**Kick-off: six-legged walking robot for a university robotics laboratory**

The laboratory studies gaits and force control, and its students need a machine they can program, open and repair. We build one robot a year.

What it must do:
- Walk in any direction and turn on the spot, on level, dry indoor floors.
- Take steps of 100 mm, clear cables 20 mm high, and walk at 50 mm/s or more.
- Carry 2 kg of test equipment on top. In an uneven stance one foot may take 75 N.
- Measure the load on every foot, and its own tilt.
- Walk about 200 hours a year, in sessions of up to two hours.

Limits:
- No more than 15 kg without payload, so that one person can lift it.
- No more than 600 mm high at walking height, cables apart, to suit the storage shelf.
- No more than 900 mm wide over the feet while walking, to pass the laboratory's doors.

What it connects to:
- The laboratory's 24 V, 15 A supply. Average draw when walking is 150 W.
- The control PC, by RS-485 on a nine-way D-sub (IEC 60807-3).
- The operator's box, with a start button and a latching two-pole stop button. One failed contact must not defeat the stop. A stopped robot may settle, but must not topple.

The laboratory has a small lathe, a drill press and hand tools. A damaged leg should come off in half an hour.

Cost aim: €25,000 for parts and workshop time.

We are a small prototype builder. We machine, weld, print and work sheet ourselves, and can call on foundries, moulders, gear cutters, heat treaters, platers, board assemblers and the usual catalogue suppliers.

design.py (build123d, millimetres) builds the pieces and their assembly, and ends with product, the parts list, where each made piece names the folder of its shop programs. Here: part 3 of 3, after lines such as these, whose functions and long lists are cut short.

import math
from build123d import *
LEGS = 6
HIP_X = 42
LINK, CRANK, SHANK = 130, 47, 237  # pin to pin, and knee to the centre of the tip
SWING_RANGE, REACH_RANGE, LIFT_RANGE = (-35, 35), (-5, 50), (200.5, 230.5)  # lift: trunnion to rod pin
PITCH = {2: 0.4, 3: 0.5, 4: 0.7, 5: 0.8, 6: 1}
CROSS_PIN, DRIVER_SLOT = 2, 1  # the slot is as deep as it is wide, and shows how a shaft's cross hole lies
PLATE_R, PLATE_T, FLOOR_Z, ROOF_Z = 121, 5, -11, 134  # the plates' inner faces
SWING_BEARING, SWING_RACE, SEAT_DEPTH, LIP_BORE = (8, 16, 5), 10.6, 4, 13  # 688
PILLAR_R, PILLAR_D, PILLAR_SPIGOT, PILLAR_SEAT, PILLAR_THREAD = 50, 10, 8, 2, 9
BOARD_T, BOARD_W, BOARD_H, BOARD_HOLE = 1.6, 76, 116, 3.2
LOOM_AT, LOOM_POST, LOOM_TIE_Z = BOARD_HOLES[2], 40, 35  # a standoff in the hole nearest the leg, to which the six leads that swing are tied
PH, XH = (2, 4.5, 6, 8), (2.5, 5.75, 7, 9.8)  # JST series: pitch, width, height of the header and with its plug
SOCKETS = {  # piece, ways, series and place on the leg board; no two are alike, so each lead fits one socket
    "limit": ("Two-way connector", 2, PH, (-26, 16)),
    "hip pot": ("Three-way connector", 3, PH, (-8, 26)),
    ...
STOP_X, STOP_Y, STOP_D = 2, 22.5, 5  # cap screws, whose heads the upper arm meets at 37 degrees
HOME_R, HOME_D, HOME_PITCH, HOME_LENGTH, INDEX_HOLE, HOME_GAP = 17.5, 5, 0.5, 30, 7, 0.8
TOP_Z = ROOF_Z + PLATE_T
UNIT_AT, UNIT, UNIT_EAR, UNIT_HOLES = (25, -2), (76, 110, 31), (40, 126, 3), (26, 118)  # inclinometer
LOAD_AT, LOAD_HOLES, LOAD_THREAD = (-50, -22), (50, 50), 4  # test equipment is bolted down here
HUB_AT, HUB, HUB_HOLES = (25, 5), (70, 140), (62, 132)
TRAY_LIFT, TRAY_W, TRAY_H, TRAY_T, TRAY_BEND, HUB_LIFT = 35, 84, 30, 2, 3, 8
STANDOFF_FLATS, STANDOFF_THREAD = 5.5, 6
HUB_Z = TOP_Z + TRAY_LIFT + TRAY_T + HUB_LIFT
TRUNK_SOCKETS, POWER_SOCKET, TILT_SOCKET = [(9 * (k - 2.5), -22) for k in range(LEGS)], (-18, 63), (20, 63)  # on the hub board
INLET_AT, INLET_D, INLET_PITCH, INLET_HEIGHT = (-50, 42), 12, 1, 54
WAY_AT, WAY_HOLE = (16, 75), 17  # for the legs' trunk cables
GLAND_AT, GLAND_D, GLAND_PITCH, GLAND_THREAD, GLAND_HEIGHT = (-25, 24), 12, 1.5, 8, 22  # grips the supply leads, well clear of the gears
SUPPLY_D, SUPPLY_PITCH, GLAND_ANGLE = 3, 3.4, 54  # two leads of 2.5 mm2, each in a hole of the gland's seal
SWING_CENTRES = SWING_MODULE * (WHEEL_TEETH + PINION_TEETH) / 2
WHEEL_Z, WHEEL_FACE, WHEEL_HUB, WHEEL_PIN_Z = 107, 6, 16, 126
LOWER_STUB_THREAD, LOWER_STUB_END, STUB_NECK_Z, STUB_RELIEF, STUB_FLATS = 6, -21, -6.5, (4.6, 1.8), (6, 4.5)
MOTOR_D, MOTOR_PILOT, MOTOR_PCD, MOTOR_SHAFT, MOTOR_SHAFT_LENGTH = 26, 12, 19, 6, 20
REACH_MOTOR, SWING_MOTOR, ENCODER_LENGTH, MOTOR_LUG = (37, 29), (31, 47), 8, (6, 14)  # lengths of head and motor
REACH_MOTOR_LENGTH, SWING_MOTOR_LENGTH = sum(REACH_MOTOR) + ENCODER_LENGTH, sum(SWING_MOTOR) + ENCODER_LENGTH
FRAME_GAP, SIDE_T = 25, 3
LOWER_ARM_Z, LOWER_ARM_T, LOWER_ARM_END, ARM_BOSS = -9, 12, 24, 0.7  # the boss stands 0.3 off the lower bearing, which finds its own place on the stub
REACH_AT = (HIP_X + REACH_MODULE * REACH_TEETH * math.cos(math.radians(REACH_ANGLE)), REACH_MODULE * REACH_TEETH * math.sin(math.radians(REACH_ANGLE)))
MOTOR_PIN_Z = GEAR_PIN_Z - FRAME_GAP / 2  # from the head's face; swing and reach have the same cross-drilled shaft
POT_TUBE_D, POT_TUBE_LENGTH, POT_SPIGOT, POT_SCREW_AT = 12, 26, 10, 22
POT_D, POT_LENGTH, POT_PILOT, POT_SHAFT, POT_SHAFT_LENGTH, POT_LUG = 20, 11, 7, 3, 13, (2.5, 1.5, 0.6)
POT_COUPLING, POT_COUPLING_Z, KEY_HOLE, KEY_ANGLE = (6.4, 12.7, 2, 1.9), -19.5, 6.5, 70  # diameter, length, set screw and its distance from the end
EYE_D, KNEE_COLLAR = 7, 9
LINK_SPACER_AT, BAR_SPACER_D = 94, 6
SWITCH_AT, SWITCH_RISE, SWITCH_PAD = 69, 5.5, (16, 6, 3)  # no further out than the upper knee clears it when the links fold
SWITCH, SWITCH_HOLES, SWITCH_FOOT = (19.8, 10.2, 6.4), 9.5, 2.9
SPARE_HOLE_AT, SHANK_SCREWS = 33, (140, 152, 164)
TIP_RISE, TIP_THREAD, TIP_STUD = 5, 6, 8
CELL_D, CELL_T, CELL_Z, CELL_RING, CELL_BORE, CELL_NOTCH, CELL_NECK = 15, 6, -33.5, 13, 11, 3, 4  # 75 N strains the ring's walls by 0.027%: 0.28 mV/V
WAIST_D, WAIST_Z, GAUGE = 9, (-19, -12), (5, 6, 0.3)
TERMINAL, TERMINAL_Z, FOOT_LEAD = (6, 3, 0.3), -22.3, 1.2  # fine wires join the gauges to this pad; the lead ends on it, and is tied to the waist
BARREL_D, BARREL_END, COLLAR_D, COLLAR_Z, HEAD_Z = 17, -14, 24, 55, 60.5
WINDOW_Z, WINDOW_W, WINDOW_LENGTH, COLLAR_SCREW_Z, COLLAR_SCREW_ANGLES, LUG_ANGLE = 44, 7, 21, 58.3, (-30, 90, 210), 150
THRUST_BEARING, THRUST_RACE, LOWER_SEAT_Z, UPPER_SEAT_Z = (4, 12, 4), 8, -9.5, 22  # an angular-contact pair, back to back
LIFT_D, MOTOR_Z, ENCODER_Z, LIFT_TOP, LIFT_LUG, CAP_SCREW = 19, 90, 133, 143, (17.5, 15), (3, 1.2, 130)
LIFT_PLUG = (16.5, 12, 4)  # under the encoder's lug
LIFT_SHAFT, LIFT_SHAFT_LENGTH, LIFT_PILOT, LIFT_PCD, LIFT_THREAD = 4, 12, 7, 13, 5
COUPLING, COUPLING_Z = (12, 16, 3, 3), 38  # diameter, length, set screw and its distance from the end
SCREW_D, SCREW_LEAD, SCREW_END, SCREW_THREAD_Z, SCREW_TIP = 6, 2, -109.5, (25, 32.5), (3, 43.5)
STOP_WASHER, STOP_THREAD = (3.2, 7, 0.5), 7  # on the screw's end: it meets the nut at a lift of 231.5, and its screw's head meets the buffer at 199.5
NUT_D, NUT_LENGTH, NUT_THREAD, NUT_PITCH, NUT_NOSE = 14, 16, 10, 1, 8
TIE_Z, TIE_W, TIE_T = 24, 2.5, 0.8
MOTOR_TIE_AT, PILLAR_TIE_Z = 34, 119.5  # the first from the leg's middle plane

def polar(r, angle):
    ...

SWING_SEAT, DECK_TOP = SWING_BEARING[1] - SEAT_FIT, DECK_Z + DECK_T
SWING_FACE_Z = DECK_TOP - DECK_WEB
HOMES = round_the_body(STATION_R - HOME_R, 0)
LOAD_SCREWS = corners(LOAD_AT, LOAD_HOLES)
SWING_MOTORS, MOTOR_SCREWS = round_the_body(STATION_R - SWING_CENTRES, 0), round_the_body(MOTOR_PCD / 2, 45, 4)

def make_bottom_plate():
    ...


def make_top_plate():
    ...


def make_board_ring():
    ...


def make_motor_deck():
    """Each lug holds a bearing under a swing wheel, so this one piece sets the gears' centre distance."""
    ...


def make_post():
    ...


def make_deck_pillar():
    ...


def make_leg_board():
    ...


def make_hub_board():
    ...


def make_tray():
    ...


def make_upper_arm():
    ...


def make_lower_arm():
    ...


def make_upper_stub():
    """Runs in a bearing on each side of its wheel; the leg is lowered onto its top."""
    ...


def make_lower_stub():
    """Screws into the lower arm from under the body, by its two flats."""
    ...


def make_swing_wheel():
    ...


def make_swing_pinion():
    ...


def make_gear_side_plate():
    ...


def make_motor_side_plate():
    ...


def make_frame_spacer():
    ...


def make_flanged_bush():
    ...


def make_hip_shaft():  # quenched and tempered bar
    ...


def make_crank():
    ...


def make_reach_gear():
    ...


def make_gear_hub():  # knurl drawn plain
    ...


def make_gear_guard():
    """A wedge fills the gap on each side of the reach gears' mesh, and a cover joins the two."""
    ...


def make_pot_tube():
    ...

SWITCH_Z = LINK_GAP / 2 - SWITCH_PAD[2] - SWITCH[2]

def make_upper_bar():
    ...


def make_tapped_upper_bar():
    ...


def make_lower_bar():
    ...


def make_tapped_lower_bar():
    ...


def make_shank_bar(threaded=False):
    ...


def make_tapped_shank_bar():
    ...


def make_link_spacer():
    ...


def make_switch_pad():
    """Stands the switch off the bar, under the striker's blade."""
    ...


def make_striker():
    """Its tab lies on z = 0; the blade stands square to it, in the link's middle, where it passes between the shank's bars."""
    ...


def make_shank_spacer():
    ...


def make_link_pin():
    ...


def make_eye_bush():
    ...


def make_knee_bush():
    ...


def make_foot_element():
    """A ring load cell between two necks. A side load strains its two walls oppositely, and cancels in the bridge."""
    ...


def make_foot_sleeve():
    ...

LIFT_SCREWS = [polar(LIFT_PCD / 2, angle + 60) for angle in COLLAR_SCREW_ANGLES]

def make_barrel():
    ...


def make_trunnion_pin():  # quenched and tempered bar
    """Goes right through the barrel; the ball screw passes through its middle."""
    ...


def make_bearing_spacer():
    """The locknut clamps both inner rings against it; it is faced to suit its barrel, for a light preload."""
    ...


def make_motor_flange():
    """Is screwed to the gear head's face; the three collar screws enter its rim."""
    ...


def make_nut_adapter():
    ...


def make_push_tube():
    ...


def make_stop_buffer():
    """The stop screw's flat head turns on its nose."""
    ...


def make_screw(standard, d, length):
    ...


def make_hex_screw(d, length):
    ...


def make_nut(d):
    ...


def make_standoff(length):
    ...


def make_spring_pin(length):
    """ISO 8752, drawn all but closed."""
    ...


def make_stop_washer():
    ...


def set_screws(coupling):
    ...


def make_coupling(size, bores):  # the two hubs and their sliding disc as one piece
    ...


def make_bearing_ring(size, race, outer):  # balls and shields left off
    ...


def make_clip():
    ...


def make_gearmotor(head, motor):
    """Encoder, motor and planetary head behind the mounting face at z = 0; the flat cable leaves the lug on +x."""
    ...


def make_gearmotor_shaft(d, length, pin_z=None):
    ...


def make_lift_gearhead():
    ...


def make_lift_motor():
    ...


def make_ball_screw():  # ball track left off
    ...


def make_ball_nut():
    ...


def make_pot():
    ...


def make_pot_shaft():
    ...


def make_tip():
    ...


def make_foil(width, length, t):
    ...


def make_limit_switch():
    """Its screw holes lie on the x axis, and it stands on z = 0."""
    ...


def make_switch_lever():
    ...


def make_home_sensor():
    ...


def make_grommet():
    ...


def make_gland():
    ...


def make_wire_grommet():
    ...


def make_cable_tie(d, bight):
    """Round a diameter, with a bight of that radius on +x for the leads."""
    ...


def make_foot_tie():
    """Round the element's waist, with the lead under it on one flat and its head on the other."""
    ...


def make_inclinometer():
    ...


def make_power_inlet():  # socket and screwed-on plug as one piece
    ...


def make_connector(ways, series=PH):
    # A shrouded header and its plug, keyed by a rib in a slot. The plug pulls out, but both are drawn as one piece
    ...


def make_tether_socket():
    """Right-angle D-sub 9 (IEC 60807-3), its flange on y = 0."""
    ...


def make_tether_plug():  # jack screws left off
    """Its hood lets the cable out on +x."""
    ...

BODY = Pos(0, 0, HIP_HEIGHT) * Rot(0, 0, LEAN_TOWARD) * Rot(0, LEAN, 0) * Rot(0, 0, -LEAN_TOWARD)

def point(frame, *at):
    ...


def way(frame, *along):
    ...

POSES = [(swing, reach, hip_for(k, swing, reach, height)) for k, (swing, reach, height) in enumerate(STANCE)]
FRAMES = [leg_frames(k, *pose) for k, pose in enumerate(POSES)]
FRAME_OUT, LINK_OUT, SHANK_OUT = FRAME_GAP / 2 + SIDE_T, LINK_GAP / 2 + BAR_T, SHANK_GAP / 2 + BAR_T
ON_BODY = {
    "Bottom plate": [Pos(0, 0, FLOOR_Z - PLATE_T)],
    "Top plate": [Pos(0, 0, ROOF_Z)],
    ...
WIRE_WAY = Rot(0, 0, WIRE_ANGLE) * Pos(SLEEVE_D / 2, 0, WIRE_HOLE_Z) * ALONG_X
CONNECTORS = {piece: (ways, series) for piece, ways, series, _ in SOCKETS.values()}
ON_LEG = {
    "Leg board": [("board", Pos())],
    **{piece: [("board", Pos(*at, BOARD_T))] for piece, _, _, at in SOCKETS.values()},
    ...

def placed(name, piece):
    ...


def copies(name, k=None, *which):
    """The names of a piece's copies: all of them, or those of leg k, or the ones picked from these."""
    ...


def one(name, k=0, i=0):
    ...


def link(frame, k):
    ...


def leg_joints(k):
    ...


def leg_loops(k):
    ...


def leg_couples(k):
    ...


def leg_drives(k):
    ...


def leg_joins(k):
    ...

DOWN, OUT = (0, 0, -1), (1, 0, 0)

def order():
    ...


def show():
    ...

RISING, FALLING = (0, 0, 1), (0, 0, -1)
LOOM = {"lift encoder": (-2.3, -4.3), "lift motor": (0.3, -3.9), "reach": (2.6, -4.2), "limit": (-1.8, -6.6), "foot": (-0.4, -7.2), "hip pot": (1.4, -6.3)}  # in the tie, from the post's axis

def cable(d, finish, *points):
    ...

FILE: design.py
def leg_cables(k):
    f, (swing, reach, hip) = FRAMES[k], POSES[k]
    fold, bow = hip - reach + 40, 0.3 * (swing - SWING_RANGE[0])  # the more a leg is folded, or swung toward its board, the more of its wires hangs slack
    on = lambda frame, at, along: [link(frame, k), point(f[frame], *at), way(f[frame], *along)]
    socket = lambda name: on("board", (*SOCKETS[name][3], BOARD_T + SOCKETS[name][2][-1]), FALLING)
    loom = lambda name, at, along: [on("board", at, along), on("board", (LOOM_AT[0] + LOOM[name][0], LOOM_AT[1] + LOOM[name][1], LOOM_TIE_Z), FALLING)]  # the crown of its loop, and the tie
    beside = lambda r, across, z: point(Rot(0, 0, LUG_ANGLE), r, across, z)
    down_the_barrel = lambda across: [on("barrel", beside(r, across * spread, z), FALLING) for r, spread, z in ((13.5, 1.5, ENCODER_Z + 0.5 - LIFT_PLUG[2]), (15, 1, COLLAR_Z + 3), (11, 1, TIE_Z + 1))]
    motor_tie = lambda out, up: on("frame", (REACH_AT[0] - MOTOR_D / 2 - out, MOTOR_TIE_AT, REACH_AT[1] + up), (0, 1, 0))
    under_the_link = lambda s: [on("lower link", (46, -12 - s, -9), (-1, 0, -0.5)), on("lower link", (14, -8 - s - 0.15 * fold, -16 - s), (-0.8, 0.4, -0.15)), on("frame", (27, 20 + 2 * s, -16), (-0.6, 0.1, 1)),
                                on("frame", (7, 19 + 7 * s, 14), (-0.1, 0, 1))]
    turn_r = (BAR_SPACER_D + FOOT_LEAD) / 2
    column, layer = (k // 2 - 1) * 3.4, (k % 2 - 0.5) * 3.4
    hub = lambda at, along: ["body", point(BODY, *at), way(BODY, *along)]
    x, y = WAY_AT[0] + column, WAY_AT[1]
    tied, turn = PILLAR_D / 2 + 1.6, -1 if 0 < k < 4 else 1  # the trunk lies beside its pillar, and turns left or right to reach it
    return [
        cable(3, "#6f8fb0 plastic", *down_the_barrel(1.3), on("frame", (33, 17, 158), (-0.5, 0.45, -1)), *loom("lift encoder", (-31, 60, 62 + bow), (0.2, -1, -0.2)), socket("lift encoder")),
        cable(2, "#d8d0c4 plastic", *down_the_barrel(-1.6), on("frame", (37, 21, 160), (-0.4, 0.4, -1)), *loom("lift motor", (-25, 61, 63 + bow), (0.2, -1, -0.2)), socket("lift motor")),
        cable(2.5, "#6f8fb0 plastic", on("frame", (REACH_AT[0], REACH_MOTOR_LENGTH - FRAME_GAP / 2 - ENCODER_LENGTH / 2, REACH_AT[1] + MOTOR_D / 2 + MOTOR_LUG[0]), RISING),
              *loom("reach", (-14, 34, 74), (0, 1, 0)), socket("reach")),
        cable(2.5, "#6f8fb0 plastic", on("station", (-SWING_CENTRES + MOTOR_D / 2 + MOTOR_LUG[0] - 2.5, 0, SWING_FACE_Z - SWING_MOTOR_LENGTH + ENCODER_LENGTH - 1), RISING),
              on("station", (-11, 3, 44), (0.35, 0.3, 1)), on("station", (2, 24, 61), (0.1, 0.7, 0.7)), socket("swing")),
        cable(2, "#d8d0c4 plastic", on("frame", (HIP_X - POT_D / 2 - POT_LUG[0], FRAME_OUT + POT_TUBE_LENGTH + POT_LENGTH / 2, 0), (-1, 0, 0)), on("frame", (16, 34, 7), (-0.6, -0.8, 0.5)),
              on("frame", (12, 24, 21), (-0.3, 0, 1)), motor_tie(1.2, 0), on("frame", (9, 46, 44), (0.2, 0.1, 1)), *loom("hip pot", (-20, 30, 58), (0, 1, 0.2)), socket("hip pot")),
        *[cable(0.4, "#b5772b plastic", on("foot", (GAUGE[0] / 2, side * (CELL_RING + GAUGE[2] + 0.2) / 2, CELL_Z), (1, 0, 0.6)), on("foot", (CELL_T / 2 + 1, side * 4, -28), (0, -side, 1.5)),
                on("foot", (CELL_T / 2 + TERMINAL[2], side * 1.5, TERMINAL_Z - 1), RISING)) for side in (-1, 1)],
        cable(FOOT_LEAD, "#a8452f plastic", on("foot", (CELL_T / 2 + TERMINAL[2], 0, TERMINAL_Z + 1), RISING), on("foot", ((CELL_T + FOOT_LEAD) / 2, 0, WAIST_Z[0] + TIE_W / 2), RISING),
              *[on("foot", point(WIRE_WAY, 0, 0, z), way(WIRE_WAY, 0, 0, 1)) for z in (-3, 1)], on("shank", (164, -21, 8), (-1, 0, -0.2)), on("shank", (145, -15, 2.5), (-1, 0.7, -0.2)),
              *[on("shank", (SHANK_SCREWS[0] + polar(turn_r, a)[0], polar(turn_r, a)[1], a / 150), (*polar(1, a - 90), -0.1)) for a in (180, 90, 0, -90)],
              on("shank", (104, 2, 0), (-1, 0.25, 0)), on("shank", (66, 14 + 0.08 * fold, 0), (-1, 0.1, 0)), on("shank", (CRANK - KNEE_COLLAR / 2 - 1.5, 0, 0), (0, -1, 0)),
              *[on("lower link", (LINK_SPACER_AT + x, -BAR_SPACER_D / 2 - y, z), along) for x, y, z, along in ((7, 3, 4.5, (-1, 0, 0)), (0, 0.7, 0, (-0.2, 0, -1)), (-8, 4, -4.5, (-1, -0.6, -0.1)))],
              *under_the_link(1), motor_tie(0.7, -1.65), on("frame", (5, 49, 44), (0, 0.1, 1)), *loom("foot", (-21, 30, 53), (0, 1, 0.2)),
              on("board", (-18, 30, 25), (0.3, -1, -0.2)), socket("foot")),
        cable(1.2, "black plastic", on("lower link", (SWITCH_AT, SWITCH_RISE - SWITCH_FOOT, SWITCH_Z + SWITCH[2] / 2), (0, -1, 0)), *under_the_link(0), motor_tie(0.7, 1.65),
              on("frame", (8, 42, 44), (0.2, 0.1, 1)), *loom("limit", (-26, 30, 56), (0, 1, 0.2)), on("board", (-23, 30, 27), (0, -1, -0.2)), socket("limit")),
        cable(2, "black plastic", on("station", (-HOME_R, 0, WHEEL_Z + WHEEL_FACE + HOME_GAP + HOME_LENGTH), RISING), on("station", (-17, 24, 154), (0.2, 1, -0.2)),
              on("board", (-6, 88, 43), (0.1, -1, 0)), socket("home")),
        cable(3, "#9a9a9e plastic", hub((HUB_AT[0] + TRUNK_SOCKETS[k][0], HUB_AT[1] + TRUNK_SOCKETS[k][1], HUB_Z + BOARD_T + XH[-1]), RISING),
              hub((HUB_AT[0] + TRUNK_SOCKETS[k][0] * 0.9, 30, 206), (0, 1, 0)), hub((HUB_AT[0] + 3.4 * (k - 2.5), 70, 206), (0, 1, 0)),
              hub((x + 3, 90 + layer, 183), FALLING), hub((x, y + layer, TOP_Z + 2), FALLING), hub((x, y + layer, ROOF_Z - 1), FALLING), hub((x, 56, 118 - layer), (0, -1, 0)),
              on("pillar", (-24, tied + 11 * turn, 126), (0, -turn, 0.3)), on("pillar", (-13, tied, 130.5), OUT), on("pillar", (0, tied, PILLAR_TIE_Z), FALLING),
              on("pillar", (13, tied + 1, DECK_TOP + 3), (1, 0.15, 0)), on("board", (12, BOARD_H / 2 + 4.5, 9), (0.15, 0, 1)), on("board", (22, 53, 22), (0.5, -1, 0)), socket("trunk")),
    ]


def cables():
    on = lambda at, along: ["body", point(BODY, *at), way(BODY, *along)]
    hub = lambda at, z: (HUB_AT[0] + at[0], HUB_AT[1] + at[1], HUB_Z + BOARD_T + z)
    pair = lambda s: [on((INLET_AT[0] + s, INLET_AT[1], TOP_Z + INLET_HEIGHT), RISING), on((-25 - s, 42, 243 + 2 * s), (1, 0, 0.8)), on((40, 42, 274 - 2 * s), (1, 0, 0.5)),
                      on((98, 42, 304 + 2 * s), (1, 0, 0.55)), on((140 + s, 42, 345), (0.6, 0, 1)), on((156 - s, 42, 376), (0.4, 0, 1))]

    def supply_lead(s):
        dx, dy = polar(s * SUPPLY_PITCH / 2, GLAND_ANGLE)
        (x0, y0), (x1, y1) = [(x + dx, y + dy) for x, y in (INLET_AT, GLAND_AT)]
        return [on((x0, y0, ROOF_Z - 4), FALLING), on(((x0 + x1) / 2, (y0 + y1) / 2, ROOF_Z - 19.5), (x1 - x0, y1 - y0, 0)), on((x1, y1, ROOF_Z - 4), RISING),
                on((x1, y1, TOP_Z + GLAND_HEIGHT + 1), RISING), on((-27 + 2 * s, 48, 186 - s), (0, 1, 0.1)), on((-27 + 2 * s, 80, 187), (0, 1, 0)), on((-11, 96 - 2 * s, 188), (1, 0, 0)),
                on(hub((POWER_SOCKET[0] - 2.54 * s, POWER_SOCKET[1] + 5), 4), (0, -1, 0))]

    return [
        *for_all_legs(leg_cables),
        # The tether is drawn only to where it is slung above the robot
        cable(6, "#a9a9ad plastic", on(hub((22, -HUB[1] / 2 - TRAY_T - 22), 6.25), (1, 0, 0)), on((82, -80, 222), (1, 0.4, 1.1)), on((128, -40, 300), (0.5, 0.5, 1)), on((143, 10, 376), (0, 0.4, 1))),
        *[cable(2.6, finish, *pair(s)) for s, finish in ((-1.5, "#a8452f plastic"), (1.5, "black plastic"))],
        *[cable(SUPPLY_D, finish, *supply_lead(s)) for s, finish in ((-1, "#a8452f plastic"), (1, "black plastic"))],
        cable(3, "black plastic", on((HUB_AT[0] + TILT_SOCKET[0], UNIT_AT[1] + UNIT[1] / 2, 156), (0, 1, 0)), on((HUB_AT[0] + TILT_SOCKET[0], 92, 182), RISING),
              on((HUB_AT[0] + TILT_SOCKET[0], 80, 204), (0, -1, 0)), on(hub(TILT_SOCKET, PH[-1]), FALLING)),
    ]


# ---- Pieces
ALLOY, HARD_ALLOY, STEEL, SHAFT_STEEL, BRONZE = "aluminium 6061-T6", "aluminium 7075-T6", "mild steel S235", "steel C45", "phosphor bronze"
STAINLESS, TOUGH_STEEL, GEAR_NYLON = "stainless steel 303", "alloy steel 42CrMo4", "PA6-GF30"
SPRING_STEEL, ACETAL = "stainless spring steel 301", "acetal (POM)"
SWING_UNIT = "DC motor 26 x 47 mm 24 V 11 W with 198:1 gear head, cross-drilled shaft and encoder"
REACH_UNIT = "DC motor 26 x 29 mm 24 V 6 W with 600:1 gear head, cross-drilled shaft and encoder with cable clamp"
LIFT_UNIT = "DC motor 19 mm 24 V 11 W with 26:1 gear head and encoder"
SWITCH_UNIT = "subminiature microswitch SS-01GL with hinge lever, normally closed, 30 V 0.1 A"
THRUST_UNIT = "angular-contact ball bearing AC4-12 for ball screws, 4 x 12 x 4, 1.1 kN axial"
SCREW_UNIT, POT_UNIT = "ball screw 6 x 2 with M10x1 nut and machined ends", "servo potentiometer 20 mm 10k with 3 mm shaft"


def made(name, material, finish):
    return {name: {"folder": name.lower().replace(" ", "_"), "material": material, "finish": finish}}


def thread(male, d, start, end, pitch=None):
    return {"male": male, "d": d, "pitch": pitch or PITCH[d], "from": list(start), "to": list(end)}


def unit(name, finish, grams, material="steel", **more):
    return {"bought": name, "finish": finish, "material": material, "grams": grams, **more}

def pieces():
    face_threads = [thread(False, 3, (*p, 0), (*p, -7)) for p in MOTOR_SCREWS]
    hub_threads = lambda size, bores: [thread(False, size[2], (size[0] / 2, 0, z), (d / 2, 0, z)) for d, z in zip(bores, set_screws(size))]
    table = {}
    for material, finish, names in (
        (ALLOY, "aluminium", ("Bottom plate", "Top plate", "Deck pillar", "Upper arm", "Lower arm", "Frame spacer", "Crank", "Pot tube",
                              "Link spacer", "Switch pad", "Shank spacer", "Foot sleeve", "Barrel", "Nut adapter", "Push tube", "Gear guard")),
        (ALLOY, "#77737a anodised aluminium", ("Gear side plate", "Motor side plate")),
        (ALLOY, "black anodised aluminium", ("Board ring", "Motor deck")),
        (HARD_ALLOY, "aluminium", ("Upper bar", "Tapped upper bar", "Lower bar", "Tapped lower bar", "Shank bar", "Tapped shank bar", "Foot element")),
        (STEEL, "blackened steel", ("Post",)),
        (STEEL, "#a8452f paint", ("Red post",)),
        (SHAFT_STEEL, "blackened steel", ("Swing wheel", "Swing pinion", "Gear hub")),
        (STAINLESS, "stainless steel", ("Upper stub", "Lower stub", "Link pin", "Bearing spacer", "Motor flange")),
        (TOUGH_STEEL, "steel", ("Hip shaft", "Trunnion pin")),
        (BRONZE, "bronze", ("Flanged bush", "Eye bush", "Knee bush")),
        (GEAR_NYLON, "#e6e2d6 plastic", ("Reach gear",)),
        (ACETAL, "white plastic", ("Stop buffer",)),
        (SPRING_STEEL, "stainless steel", ("Striker",)),
        ("PC", "clear", ("Tray",)),
        ("FR4", "#1e3326 plastic", ("Leg board",)),
        ("FR4", "#2f5f9a plastic", ("Hub board",)),
    ):
        for name in names:
            table |= made(name, material, finish)
    table["Striker"]["flexible"] = True
    table["Lower stub"]["threads"] = [thread(True, LOWER_STUB_THREAD, (0, 0, STUB_NECK_Z + STUB_RELIEF[1]), (0, 0, LOWER_ARM_Z + LOWER_ARM_T))]
    table["Lower arm"]["threads"] = [thread(False, LOWER_STUB_THREAD, (0, 0, STUB_NECK_Z), (0, 0, LOWER_ARM_Z + LOWER_ARM_T))]
    table["Top plate"]["threads"] = [*[thread(False, HOME_D, (*p, 0), (*p, PLATE_T), HOME_PITCH) for p in HOMES],
                                     *[thread(False, LOAD_THREAD, (*p, PLATE_T), (*p, 0)) for p in LOAD_SCREWS]]
    for name, standard in {
        "Ring screw": "ISO4762 M4x14", "Pillar screw": "ISO10642 M3x10", "Deck screw": "ISO4762 M3x12", "Lower tie nut": "ISO10511 M4", "Upper tie nut": "ISO10511 M4",
        "Swing stop screw": f"ISO4762 M{STOP_D}x6", "Inclinometer screw": "ISO4762 M4x8", "Hub screw": "ISO4762 M3x6", "Board screw": "ISO7380 M3x6",
        "Swing bearing outer": "BEARING 688", "Swing bearing inner": "BEARING 688", "Bearing locknut": "ISO10511 M4",
        "Swing motor screw": "ISO10642 M3x8", "Striker screw": "ISO4762 M2x3", "Sensor nut": "ISO4035 M5x0.5", "Stop washer": "ISO7089 M3",
        "Stop screw": "ISO4017 M3x6", "Frame screw": "ISO10642 M3x10", "Reach motor screw": "ISO7380 M3x8", "Guard screw": "ISO4762 M3x16", "Pot set screw": "ISO4026 M2x2",
        "Link screw": "ISO10642 M3x20", "Pin clip": "DIN6799 4", "Switch screw": "ISO4762 M2x12", "Shank screw": "ISO10642 M3x12",
        "Coupling set screw": "ISO4026 M3x4", "Collar screw": "ISO4762 M2x8", "Flange screw": "ISO10642 M2x8", "Pot coupling screw": "ISO4026 M2x2", "Sleeve set screw": "ISO4026 M2x2",
    }.items():
        table[name] = {"bought": standard}
    for name in ("Shank screw", "Collar screw"):
        table[name]["finish"] = "blackened steel"
    return table | {
        **{name: unit(f"slotted spring pin ISO 8752 {CROSS_PIN} x {length}", "blackened steel", round(length / 64, 2)) for name, length in (("Arm pin", 24), ("Cross pin", 14), ("Hip pin", 12), ("Pinion pin", 12), ("Hub pin", 10))},
        "Swing gearmotor": unit(SWING_UNIT, "black paint", 225, threads=face_threads),
        "Swing motor shaft": unit(SWING_UNIT, "steel", 6),
        "Reach gearmotor": unit(REACH_UNIT, "black paint", 205, threads=face_threads),
        "Reach motor shaft": unit(REACH_UNIT, "steel", 6),
        "Lift gearhead": unit(LIFT_UNIT, "stainless steel", 45, threads=[thread(False, 2, (*p, HEAD_Z), (*p, HEAD_Z + LIFT_THREAD)) for p in LIFT_SCREWS]),
        "Lift motor": unit(LIFT_UNIT, "black paint", 70),
        "Lift motor shaft": unit(LIFT_UNIT, "steel", 2),
        "Thrust bearing outer": unit(THRUST_UNIT, "steel", 1.4),
        "Thrust bearing inner": unit(THRUST_UNIT, "steel", 0.8),
        "Coupling": unit("Oldham coupling 12 x 16, bores 3 and 4, 0.8 N m", "black anodised aluminium", 4, "aluminium", threads=hub_threads(COUPLING, (SCREW_TIP[0], LIFT_SHAFT))),
        "Pot coupling": unit("Oldham coupling 6.4 x 12.7, bores 3, 0.06 N m", "brass", 2.5, "brass", threads=hub_threads(POT_COUPLING, (POT_SHAFT, POT_SHAFT))),
        **{name: unit(f"hexagon standoff M3 x {length}, male and female", "nickel", round(0.2 * length, 1), "brass",
                      threads=[thread(True, 3, (0, 0, 0), (0, 0, -STANDOFF_THREAD)), thread(False, 3, (0, 0, length), (0, 0, length - STANDOFF_THREAD))])
           for name, length in (("Tray post", TRAY_LIFT), ("Hub spacer", HUB_LIFT), ("Loom post", LOOM_POST))},
        "Ball screw": unit(SCREW_UNIT, "steel", 26, threads=[thread(True, 4, (0, 0, SCREW_THREAD_Z[1]), (0, 0, SCREW_THREAD_Z[0])),
                                                             thread(False, 3, (0, 0, SCREW_END), (0, 0, SCREW_END + STOP_THREAD))]),
        "Ball nut": unit(SCREW_UNIT, "blackened steel", 17, threads=[thread(True, NUT_THREAD, (0, 0, 0), (0, 0, -NUT_NOSE), NUT_PITCH)]),
        "Potentiometer": unit(POT_UNIT, "black plastic", 16, "plastic"),
        "Pot shaft": unit(POT_UNIT, "steel", 1),
        "Foot tip": unit("domed rubber buffer 20 x 15 with M6 stud", "black rubber", 8, "rubber NR", threads=[thread(True, TIP_THREAD, (0, 0, 0), (0, 0, TIP_STUD))]),
        "Strain gauge": unit("foil strain gauge, stacked T rosette, 2 mm grids, 350 ohm", "#b5772b plastic", 0.1, "plastic"),
        "Gauge terminal": unit("bondable solder terminal for strain gauges, 4 pads", "#b5772b plastic", 0.01, "plastic"),
        "Limit switch": unit(SWITCH_UNIT, "black plastic", 1.6, "plastic"),
        "Switch lever": unit(SWITCH_UNIT, "stainless steel", 0.1),
        "Home sensor": unit("inductive proximity sensor M5x0.5, range 1.5, 10 to 30 V, NPN", "stainless steel", 5, threads=[thread(True, HOME_D, (0, 0, 0), (0, 0, HOME_LENGTH), HOME_PITCH)]),
        "Grommet": unit("rubber grommet 14 x 17 x 5", "black rubber", 1, "rubber EPDM"),
        "Wire grommet": unit("rubber grommet 1.2 x 3 x 2", "black rubber", 0.1, "rubber EPDM"),
        "Cable tie": unit("cable tie 2.5 x 100", "white plastic", 0.3, "PA6", flexible=True),
        **{name: unit("cable tie 2.5 x 140, black", "black plastic", 0.3, "PA6", flexible=True) for name in ("Link tie", "Motor tie", "Pillar tie", "Loom tie", "Foot tie")},
        "Cable gland": unit("cable gland M12x1.5 with a seal for two leads of 3 mm", "black plastic", 4, "PA6", threads=[thread(True, GLAND_D, (0, 0, 0), (0, 0, -GLAND_THREAD), GLAND_PITCH)]),
        "Inclinometer": unit("two-axis inclinometer, 15 degrees, 24 V 1 W, flanged case", "black paint", 480, "aluminium"),
        "Power inlet": unit("M12 power connector, panel socket with its plug, 63 V 16 A", "black plastic", 35, "brass", threads=[thread(True, INLET_D, (0, 0, 0), (0, 0, -PLATE_T - 4), INLET_PITCH)]),
        **{name: unit(f"JST PH header with its plug, {ways} ways, 2 A" if series == PH else f"JST XH header with its plug, {ways} ways, 3 A", "white plastic", round(0.1 * series[0] * ways, 1), "PA6")
           for name, (ways, series) in (CONNECTORS | {"Tilt connector": (4, PH), "Hub connector": (5, XH)}).items()},
        "Tether socket": unit("D-sub 9 socket, right angle", "black plastic", 9, "plastic"),
        "Tether plug": unit("D-sub 9 plug in a hood with side entry, cable clamp and jack screws", "black plastic", 22, "plastic"),
    }


def bodies():
    table = {"body": [copy for name in ON_BODY for copy in copies(name)]}
    for k in range(LEGS):
        for name, places in ON_LEG.items():
            for copy, (frame, _) in zip(copies(name, k), places):
                table.setdefault(link(frame, k), []).append(copy)
    return table


def for_all_legs(items):
    return [item for k in range(LEGS) for item in items(k)]


if __name__ == "__main__":
    assembly = Compound(children=[
        *placed("Bottom plate", make_bottom_plate()),  # Bottom plate
        *placed("Top plate", make_top_plate()),  # Top plate
        *placed("Board ring", make_board_ring()),  # Board ring
        *placed("Ring screw", make_screw("ISO4762", 4, 14)),  # Ring screw
        *placed("Motor deck", make_motor_deck()),  # Motor deck
        *placed("Deck pillar", make_deck_pillar()),  # Deck pillar
        *placed("Pillar screw", make_screw("ISO10642", 3, 10)),  # Pillar screw
        *placed("Deck screw", make_screw("ISO4762", 3, 12)),  # Deck screw
        *placed("Pillar tie", make_cable_tie(PILLAR_D, 2.4)),  # Pillar tie
        *placed("Post", make_post()),  # Post
        *placed("Red post", make_post()),  # Red post
        *placed("Lower tie nut", make_nut(4)),  # Lower tie nut
        *placed("Upper tie nut", make_nut(4)),  # Upper tie nut
        *placed("Swing stop screw", make_screw("ISO4762", STOP_D, 6)),  # Swing stop screw
        *placed("Grommet", make_grommet()),  # Grommet
        *placed("Cable gland", make_gland()),  # Cable gland
        *placed("Inclinometer", make_inclinometer()),  # Inclinometer
        *placed("Inclinometer screw", make_screw("ISO4762", 4, 8)),  # Inclinometer screw
        *placed("Tray post", make_standoff(TRAY_LIFT)),  # Tray post
        *placed("Tray", make_tray()),  # Tray
        *placed("Hub spacer", make_standoff(HUB_LIFT)),  # Hub spacer
        *placed("Hub board", make_hub_board()),  # Hub board
        *placed("Hub screw", make_screw("ISO4762", 3, 6)),  # Hub screw
        *placed("Hub connector", make_connector(5, XH)),  # Hub connector
        *placed("Tilt connector", make_connector(4)),  # Tilt connector
        *placed("Tether socket", make_tether_socket()),  # Tether socket
        *placed("Tether plug", make_tether_plug()),  # Tether plug
        *placed("Power inlet", make_power_inlet()),  # Power inlet
        *placed("Leg board", make_leg_board()),  # Leg board
        *placed("Two-way connector", make_connector(2)),  # Two-way connector
        *placed("Three-way connector", make_connector(3)),  # Three-way connector
        *placed("Four-way connector", make_connector(4)),  # Four-way connector
        *placed("Five-way connector", make_connector(5)),  # Five-way connector
        *placed("Six-way connector", make_connector(6)),  # Six-way connector
        *placed("Seven-way connector", make_connector(7)),  # Seven-way connector
        *placed("Lift motor connector", make_connector(2, XH)),  # Lift motor connector
        *placed("Home connector", make_connector(3, XH)),  # Home connector
        *placed("Trunk connector", make_connector(5, XH)),  # Trunk connector
        *placed("Board screw", make_screw("ISO7380", 3, 6)),  # Board screw
        *placed("Loom post", make_standoff(LOOM_POST)),  # Loom post
        *placed("Loom tie", make_cable_tie(STANDOFF_FLATS / math.cos(math.pi / 6), 4)),  # Loom tie
        *placed("Swing bearing outer", make_bearing_ring(SWING_BEARING, SWING_RACE, outer=True)),  # Swing bearing outer
        *placed("Swing bearing inner", make_bearing_ring(SWING_BEARING, SWING_RACE, outer=False)),  # Swing bearing inner
        *placed("Swing gearmotor", make_gearmotor(*SWING_MOTOR)),  # Swing gearmotor
        *placed("Swing motor shaft", make_gearmotor_shaft(MOTOR_SHAFT, MOTOR_SHAFT_LENGTH, MOTOR_PIN_Z)),  # Swing motor shaft
        *placed("Swing motor screw", make_screw("ISO10642", 3, 8)),  # Swing motor screw
        *placed("Swing pinion", make_swing_pinion()),  # Swing pinion
        *placed("Pinion pin", make_spring_pin(12)),  # Pinion pin
        *placed("Home sensor", make_home_sensor()),  # Home sensor
        *placed("Sensor nut", make_nut(5)),  # Sensor nut
        *placed("Swing wheel", make_swing_wheel()),  # Swing wheel
        *placed("Upper stub", make_upper_stub()),  # Upper stub
        *placed("Lower stub", make_lower_stub()),  # Lower stub
        *placed("Arm pin", make_spring_pin(24)),  # Arm pin
        *placed("Cross pin", make_spring_pin(14)),  # Cross pin
        *placed("Hip pin", make_spring_pin(12)),  # Hip pin
        *placed("Hub pin", make_spring_pin(10)),  # Hub pin
        *placed("Upper arm", make_upper_arm()),  # Upper arm
        *placed("Lower arm", make_lower_arm()),  # Lower arm
        *placed("Gear side plate", make_gear_side_plate()),  # Gear side plate
        *placed("Motor side plate", make_motor_side_plate()),  # Motor side plate
        *placed("Frame spacer", make_frame_spacer()),  # Frame spacer
        *placed("Frame screw", make_screw("ISO10642", 3, 10)),  # Frame screw
        *placed("Flanged bush", make_flanged_bush()),  # Flanged bush
        *placed("Reach gearmotor", make_gearmotor(*REACH_MOTOR)),  # Reach gearmotor
        *placed("Reach motor shaft", make_gearmotor_shaft(MOTOR_SHAFT, MOTOR_SHAFT_LENGTH, MOTOR_PIN_Z)),  # Reach motor shaft
        *placed("Reach motor screw", make_screw("ISO7380", 3, 8)),  # Reach motor screw
        *placed("Reach gear", make_reach_gear()),  # Reach gear
        *placed("Gear hub", make_gear_hub()),  # Gear hub
        *placed("Gear guard", make_gear_guard()),  # Gear guard
        *placed("Guard screw", make_screw("ISO4762", 3, 16)),  # Guard screw
        *placed("Hip shaft", make_hip_shaft()),  # Hip shaft
        *placed("Crank", make_crank()),  # Crank
        *placed("Pot tube", make_pot_tube()),  # Pot tube
        *placed("Pot set screw", make_screw("ISO4026", 2, 2)),  # Pot set screw
        *placed("Potentiometer", make_pot()),  # Potentiometer
        *placed("Pot shaft", make_pot_shaft()),  # Pot shaft
        *placed("Pot coupling", make_coupling(POT_COUPLING, (POT_SHAFT, POT_SHAFT))),  # Pot coupling
        *placed("Pot coupling screw", make_screw("ISO4026", 2, 2)),  # Pot coupling screw
        *placed("Upper bar", make_upper_bar()),  # Upper bar
        *placed("Tapped upper bar", make_tapped_upper_bar()),  # Tapped upper bar
        *placed("Lower bar", make_lower_bar()),  # Lower bar
        *placed("Tapped lower bar", make_tapped_lower_bar()),  # Tapped lower bar
        *placed("Link spacer", make_link_spacer()),  # Link spacer
        *placed("Link screw", make_screw("ISO10642", 3, 20)),  # Link screw
        *placed("Link pin", make_link_pin()),  # Link pin
        *placed("Pin clip", make_clip()),  # Pin clip
        *placed("Eye bush", make_eye_bush()),  # Eye bush
        *placed("Knee bush", make_knee_bush()),  # Knee bush
        *placed("Limit switch", make_limit_switch()),  # Limit switch
        *placed("Switch lever", make_switch_lever()),  # Switch lever
        *placed("Switch pad", make_switch_pad()),  # Switch pad
        *placed("Link tie", make_cable_tie(BAR_SPACER_D, 1.2)),  # Link tie
        *placed("Motor tie", make_cable_tie(MOTOR_D, 2.4)),  # Motor tie
        *placed("Switch screw", make_screw("ISO4762", 2, 12)),  # Switch screw
        *placed("Striker", make_striker()),  # Striker
        *placed("Striker screw", make_screw("ISO4762", 2, 3)),  # Striker screw
        *placed("Shank bar", make_shank_bar()),  # Shank bar
        *placed("Tapped shank bar", make_tapped_shank_bar()),  # Tapped shank bar
        *placed("Shank spacer", make_shank_spacer()),  # Shank spacer
        *placed("Shank screw", make_screw("ISO10642", 3, 12)),  # Shank screw
        *placed("Foot element", make_foot_element()),  # Foot element
        *placed("Strain gauge", make_foil(*GAUGE)),  # Strain gauge
        *placed("Gauge terminal", make_foil(*TERMINAL)),  # Gauge terminal
        *placed("Foot tie", make_foot_tie()),  # Foot tie
        *placed("Foot sleeve", make_foot_sleeve()),  # Foot sleeve
        *placed("Sleeve set screw", make_screw("ISO4026", 2, 2)),  # Sleeve set screw
        *placed("Wire grommet", make_wire_grommet()),  # Wire grommet
        *placed("Foot tip", make_tip()),  # Foot tip
        *placed("Barrel", make_barrel()),  # Barrel
        *placed("Trunnion pin", make_trunnion_pin()),  # Trunnion pin
        *placed("Thrust bearing outer", make_bearing_ring(THRUST_BEARING, THRUST_RACE, outer=True)),  # Thrust bearing outer
        *placed("Thrust bearing inner", make_bearing_ring(THRUST_BEARING, THRUST_RACE, outer=False)),  # Thrust bearing inner
        *placed("Ball screw", make_ball_screw()),  # Ball screw
        *placed("Bearing spacer", make_bearing_spacer()),  # Bearing spacer
        *placed("Bearing locknut", make_nut(4)),  # Bearing locknut
        *placed("Stop washer", make_stop_washer()),  # Stop washer
        *placed("Stop screw", make_hex_screw(3, 6)),  # Stop screw
        *placed("Coupling", make_coupling(COUPLING, (SCREW_TIP[0], LIFT_SHAFT))),  # Coupling
        *placed("Coupling set screw", make_screw("ISO4026", 3, 4)),  # Coupling set screw
        *placed("Lift gearhead", make_lift_gearhead()),  # Lift gearhead
        *placed("Lift motor", make_lift_motor()),  # Lift motor
        *placed("Lift motor shaft", make_gearmotor_shaft(LIFT_SHAFT, LIFT_SHAFT_LENGTH)),  # Lift motor shaft
        *placed("Motor flange", make_motor_flange()),  # Motor flange
        *placed("Flange screw", make_screw("ISO10642", 2, 8)),  # Flange screw
        *placed("Collar screw", make_screw("ISO4762", 2, 8)),  # Collar screw
        *placed("Cable tie", make_cable_tie(BARREL_D, 4.5)),  # Cable tie
        *placed("Ball nut", make_ball_nut()),  # Ball nut
        *placed("Nut adapter", make_nut_adapter()),  # Nut adapter
        *placed("Push tube", make_push_tube()),  # Push tube
        *placed("Stop buffer", make_stop_buffer()),  # Stop buffer
    ])

    product = {
        "name": "SILEX six-legged walking robot",
        "yearly": 1,
        "pieces": pieces(),
        "bodies": bodies(),
        "joins": [*for_all_legs(leg_joins),
                  *[[copy, one("Hub board"), "solder"] for name in ("Hub connector", "Tilt connector", "Tether socket") for copy in copies(name)],
                  [one("Tether plug"), one("Tether socket"), "press"]],  # the plug is pushed on and held by its two jack screws
        "joints": for_all_legs(leg_joints),
        "loops": for_all_legs(leg_loops),
        "couples": for_all_legs(leg_couples),
        "followers": [{"joint": f"lever {k + 1}", "between": [one("Switch lever", k), one("Striker", k)], "toward": -1} for k in range(LEGS)],
        "drives": for_all_legs(leg_drives),
        "tools": [{"on": one("Top plate"), "at": point(BODY, *LOAD_AT, TOP_Z), "payload_kg": 2}],
        "carries": [{"on": [one("Top plate")], "newtons": 20}],
        "balances": True,  # it walks
        # The two bars of each link and shank are clamped together, reamed through both, and kept as a pair
        "tolerances": {"together": [[f"{name} bar", f"Tapped {name.lower()} bar"] for name in ("Upper", "Lower", "Shank")]},
        "cables": cables(),
        "order": order(),
        "show": show(),
        "spec": {"grams": 13000, "volts": 24, "watts": 150, "size": [None, None, 500],
                 "loads": [{"on": one("Foot tip"), "newtons": 75, "way": [0, 0, 1]}]},
    }
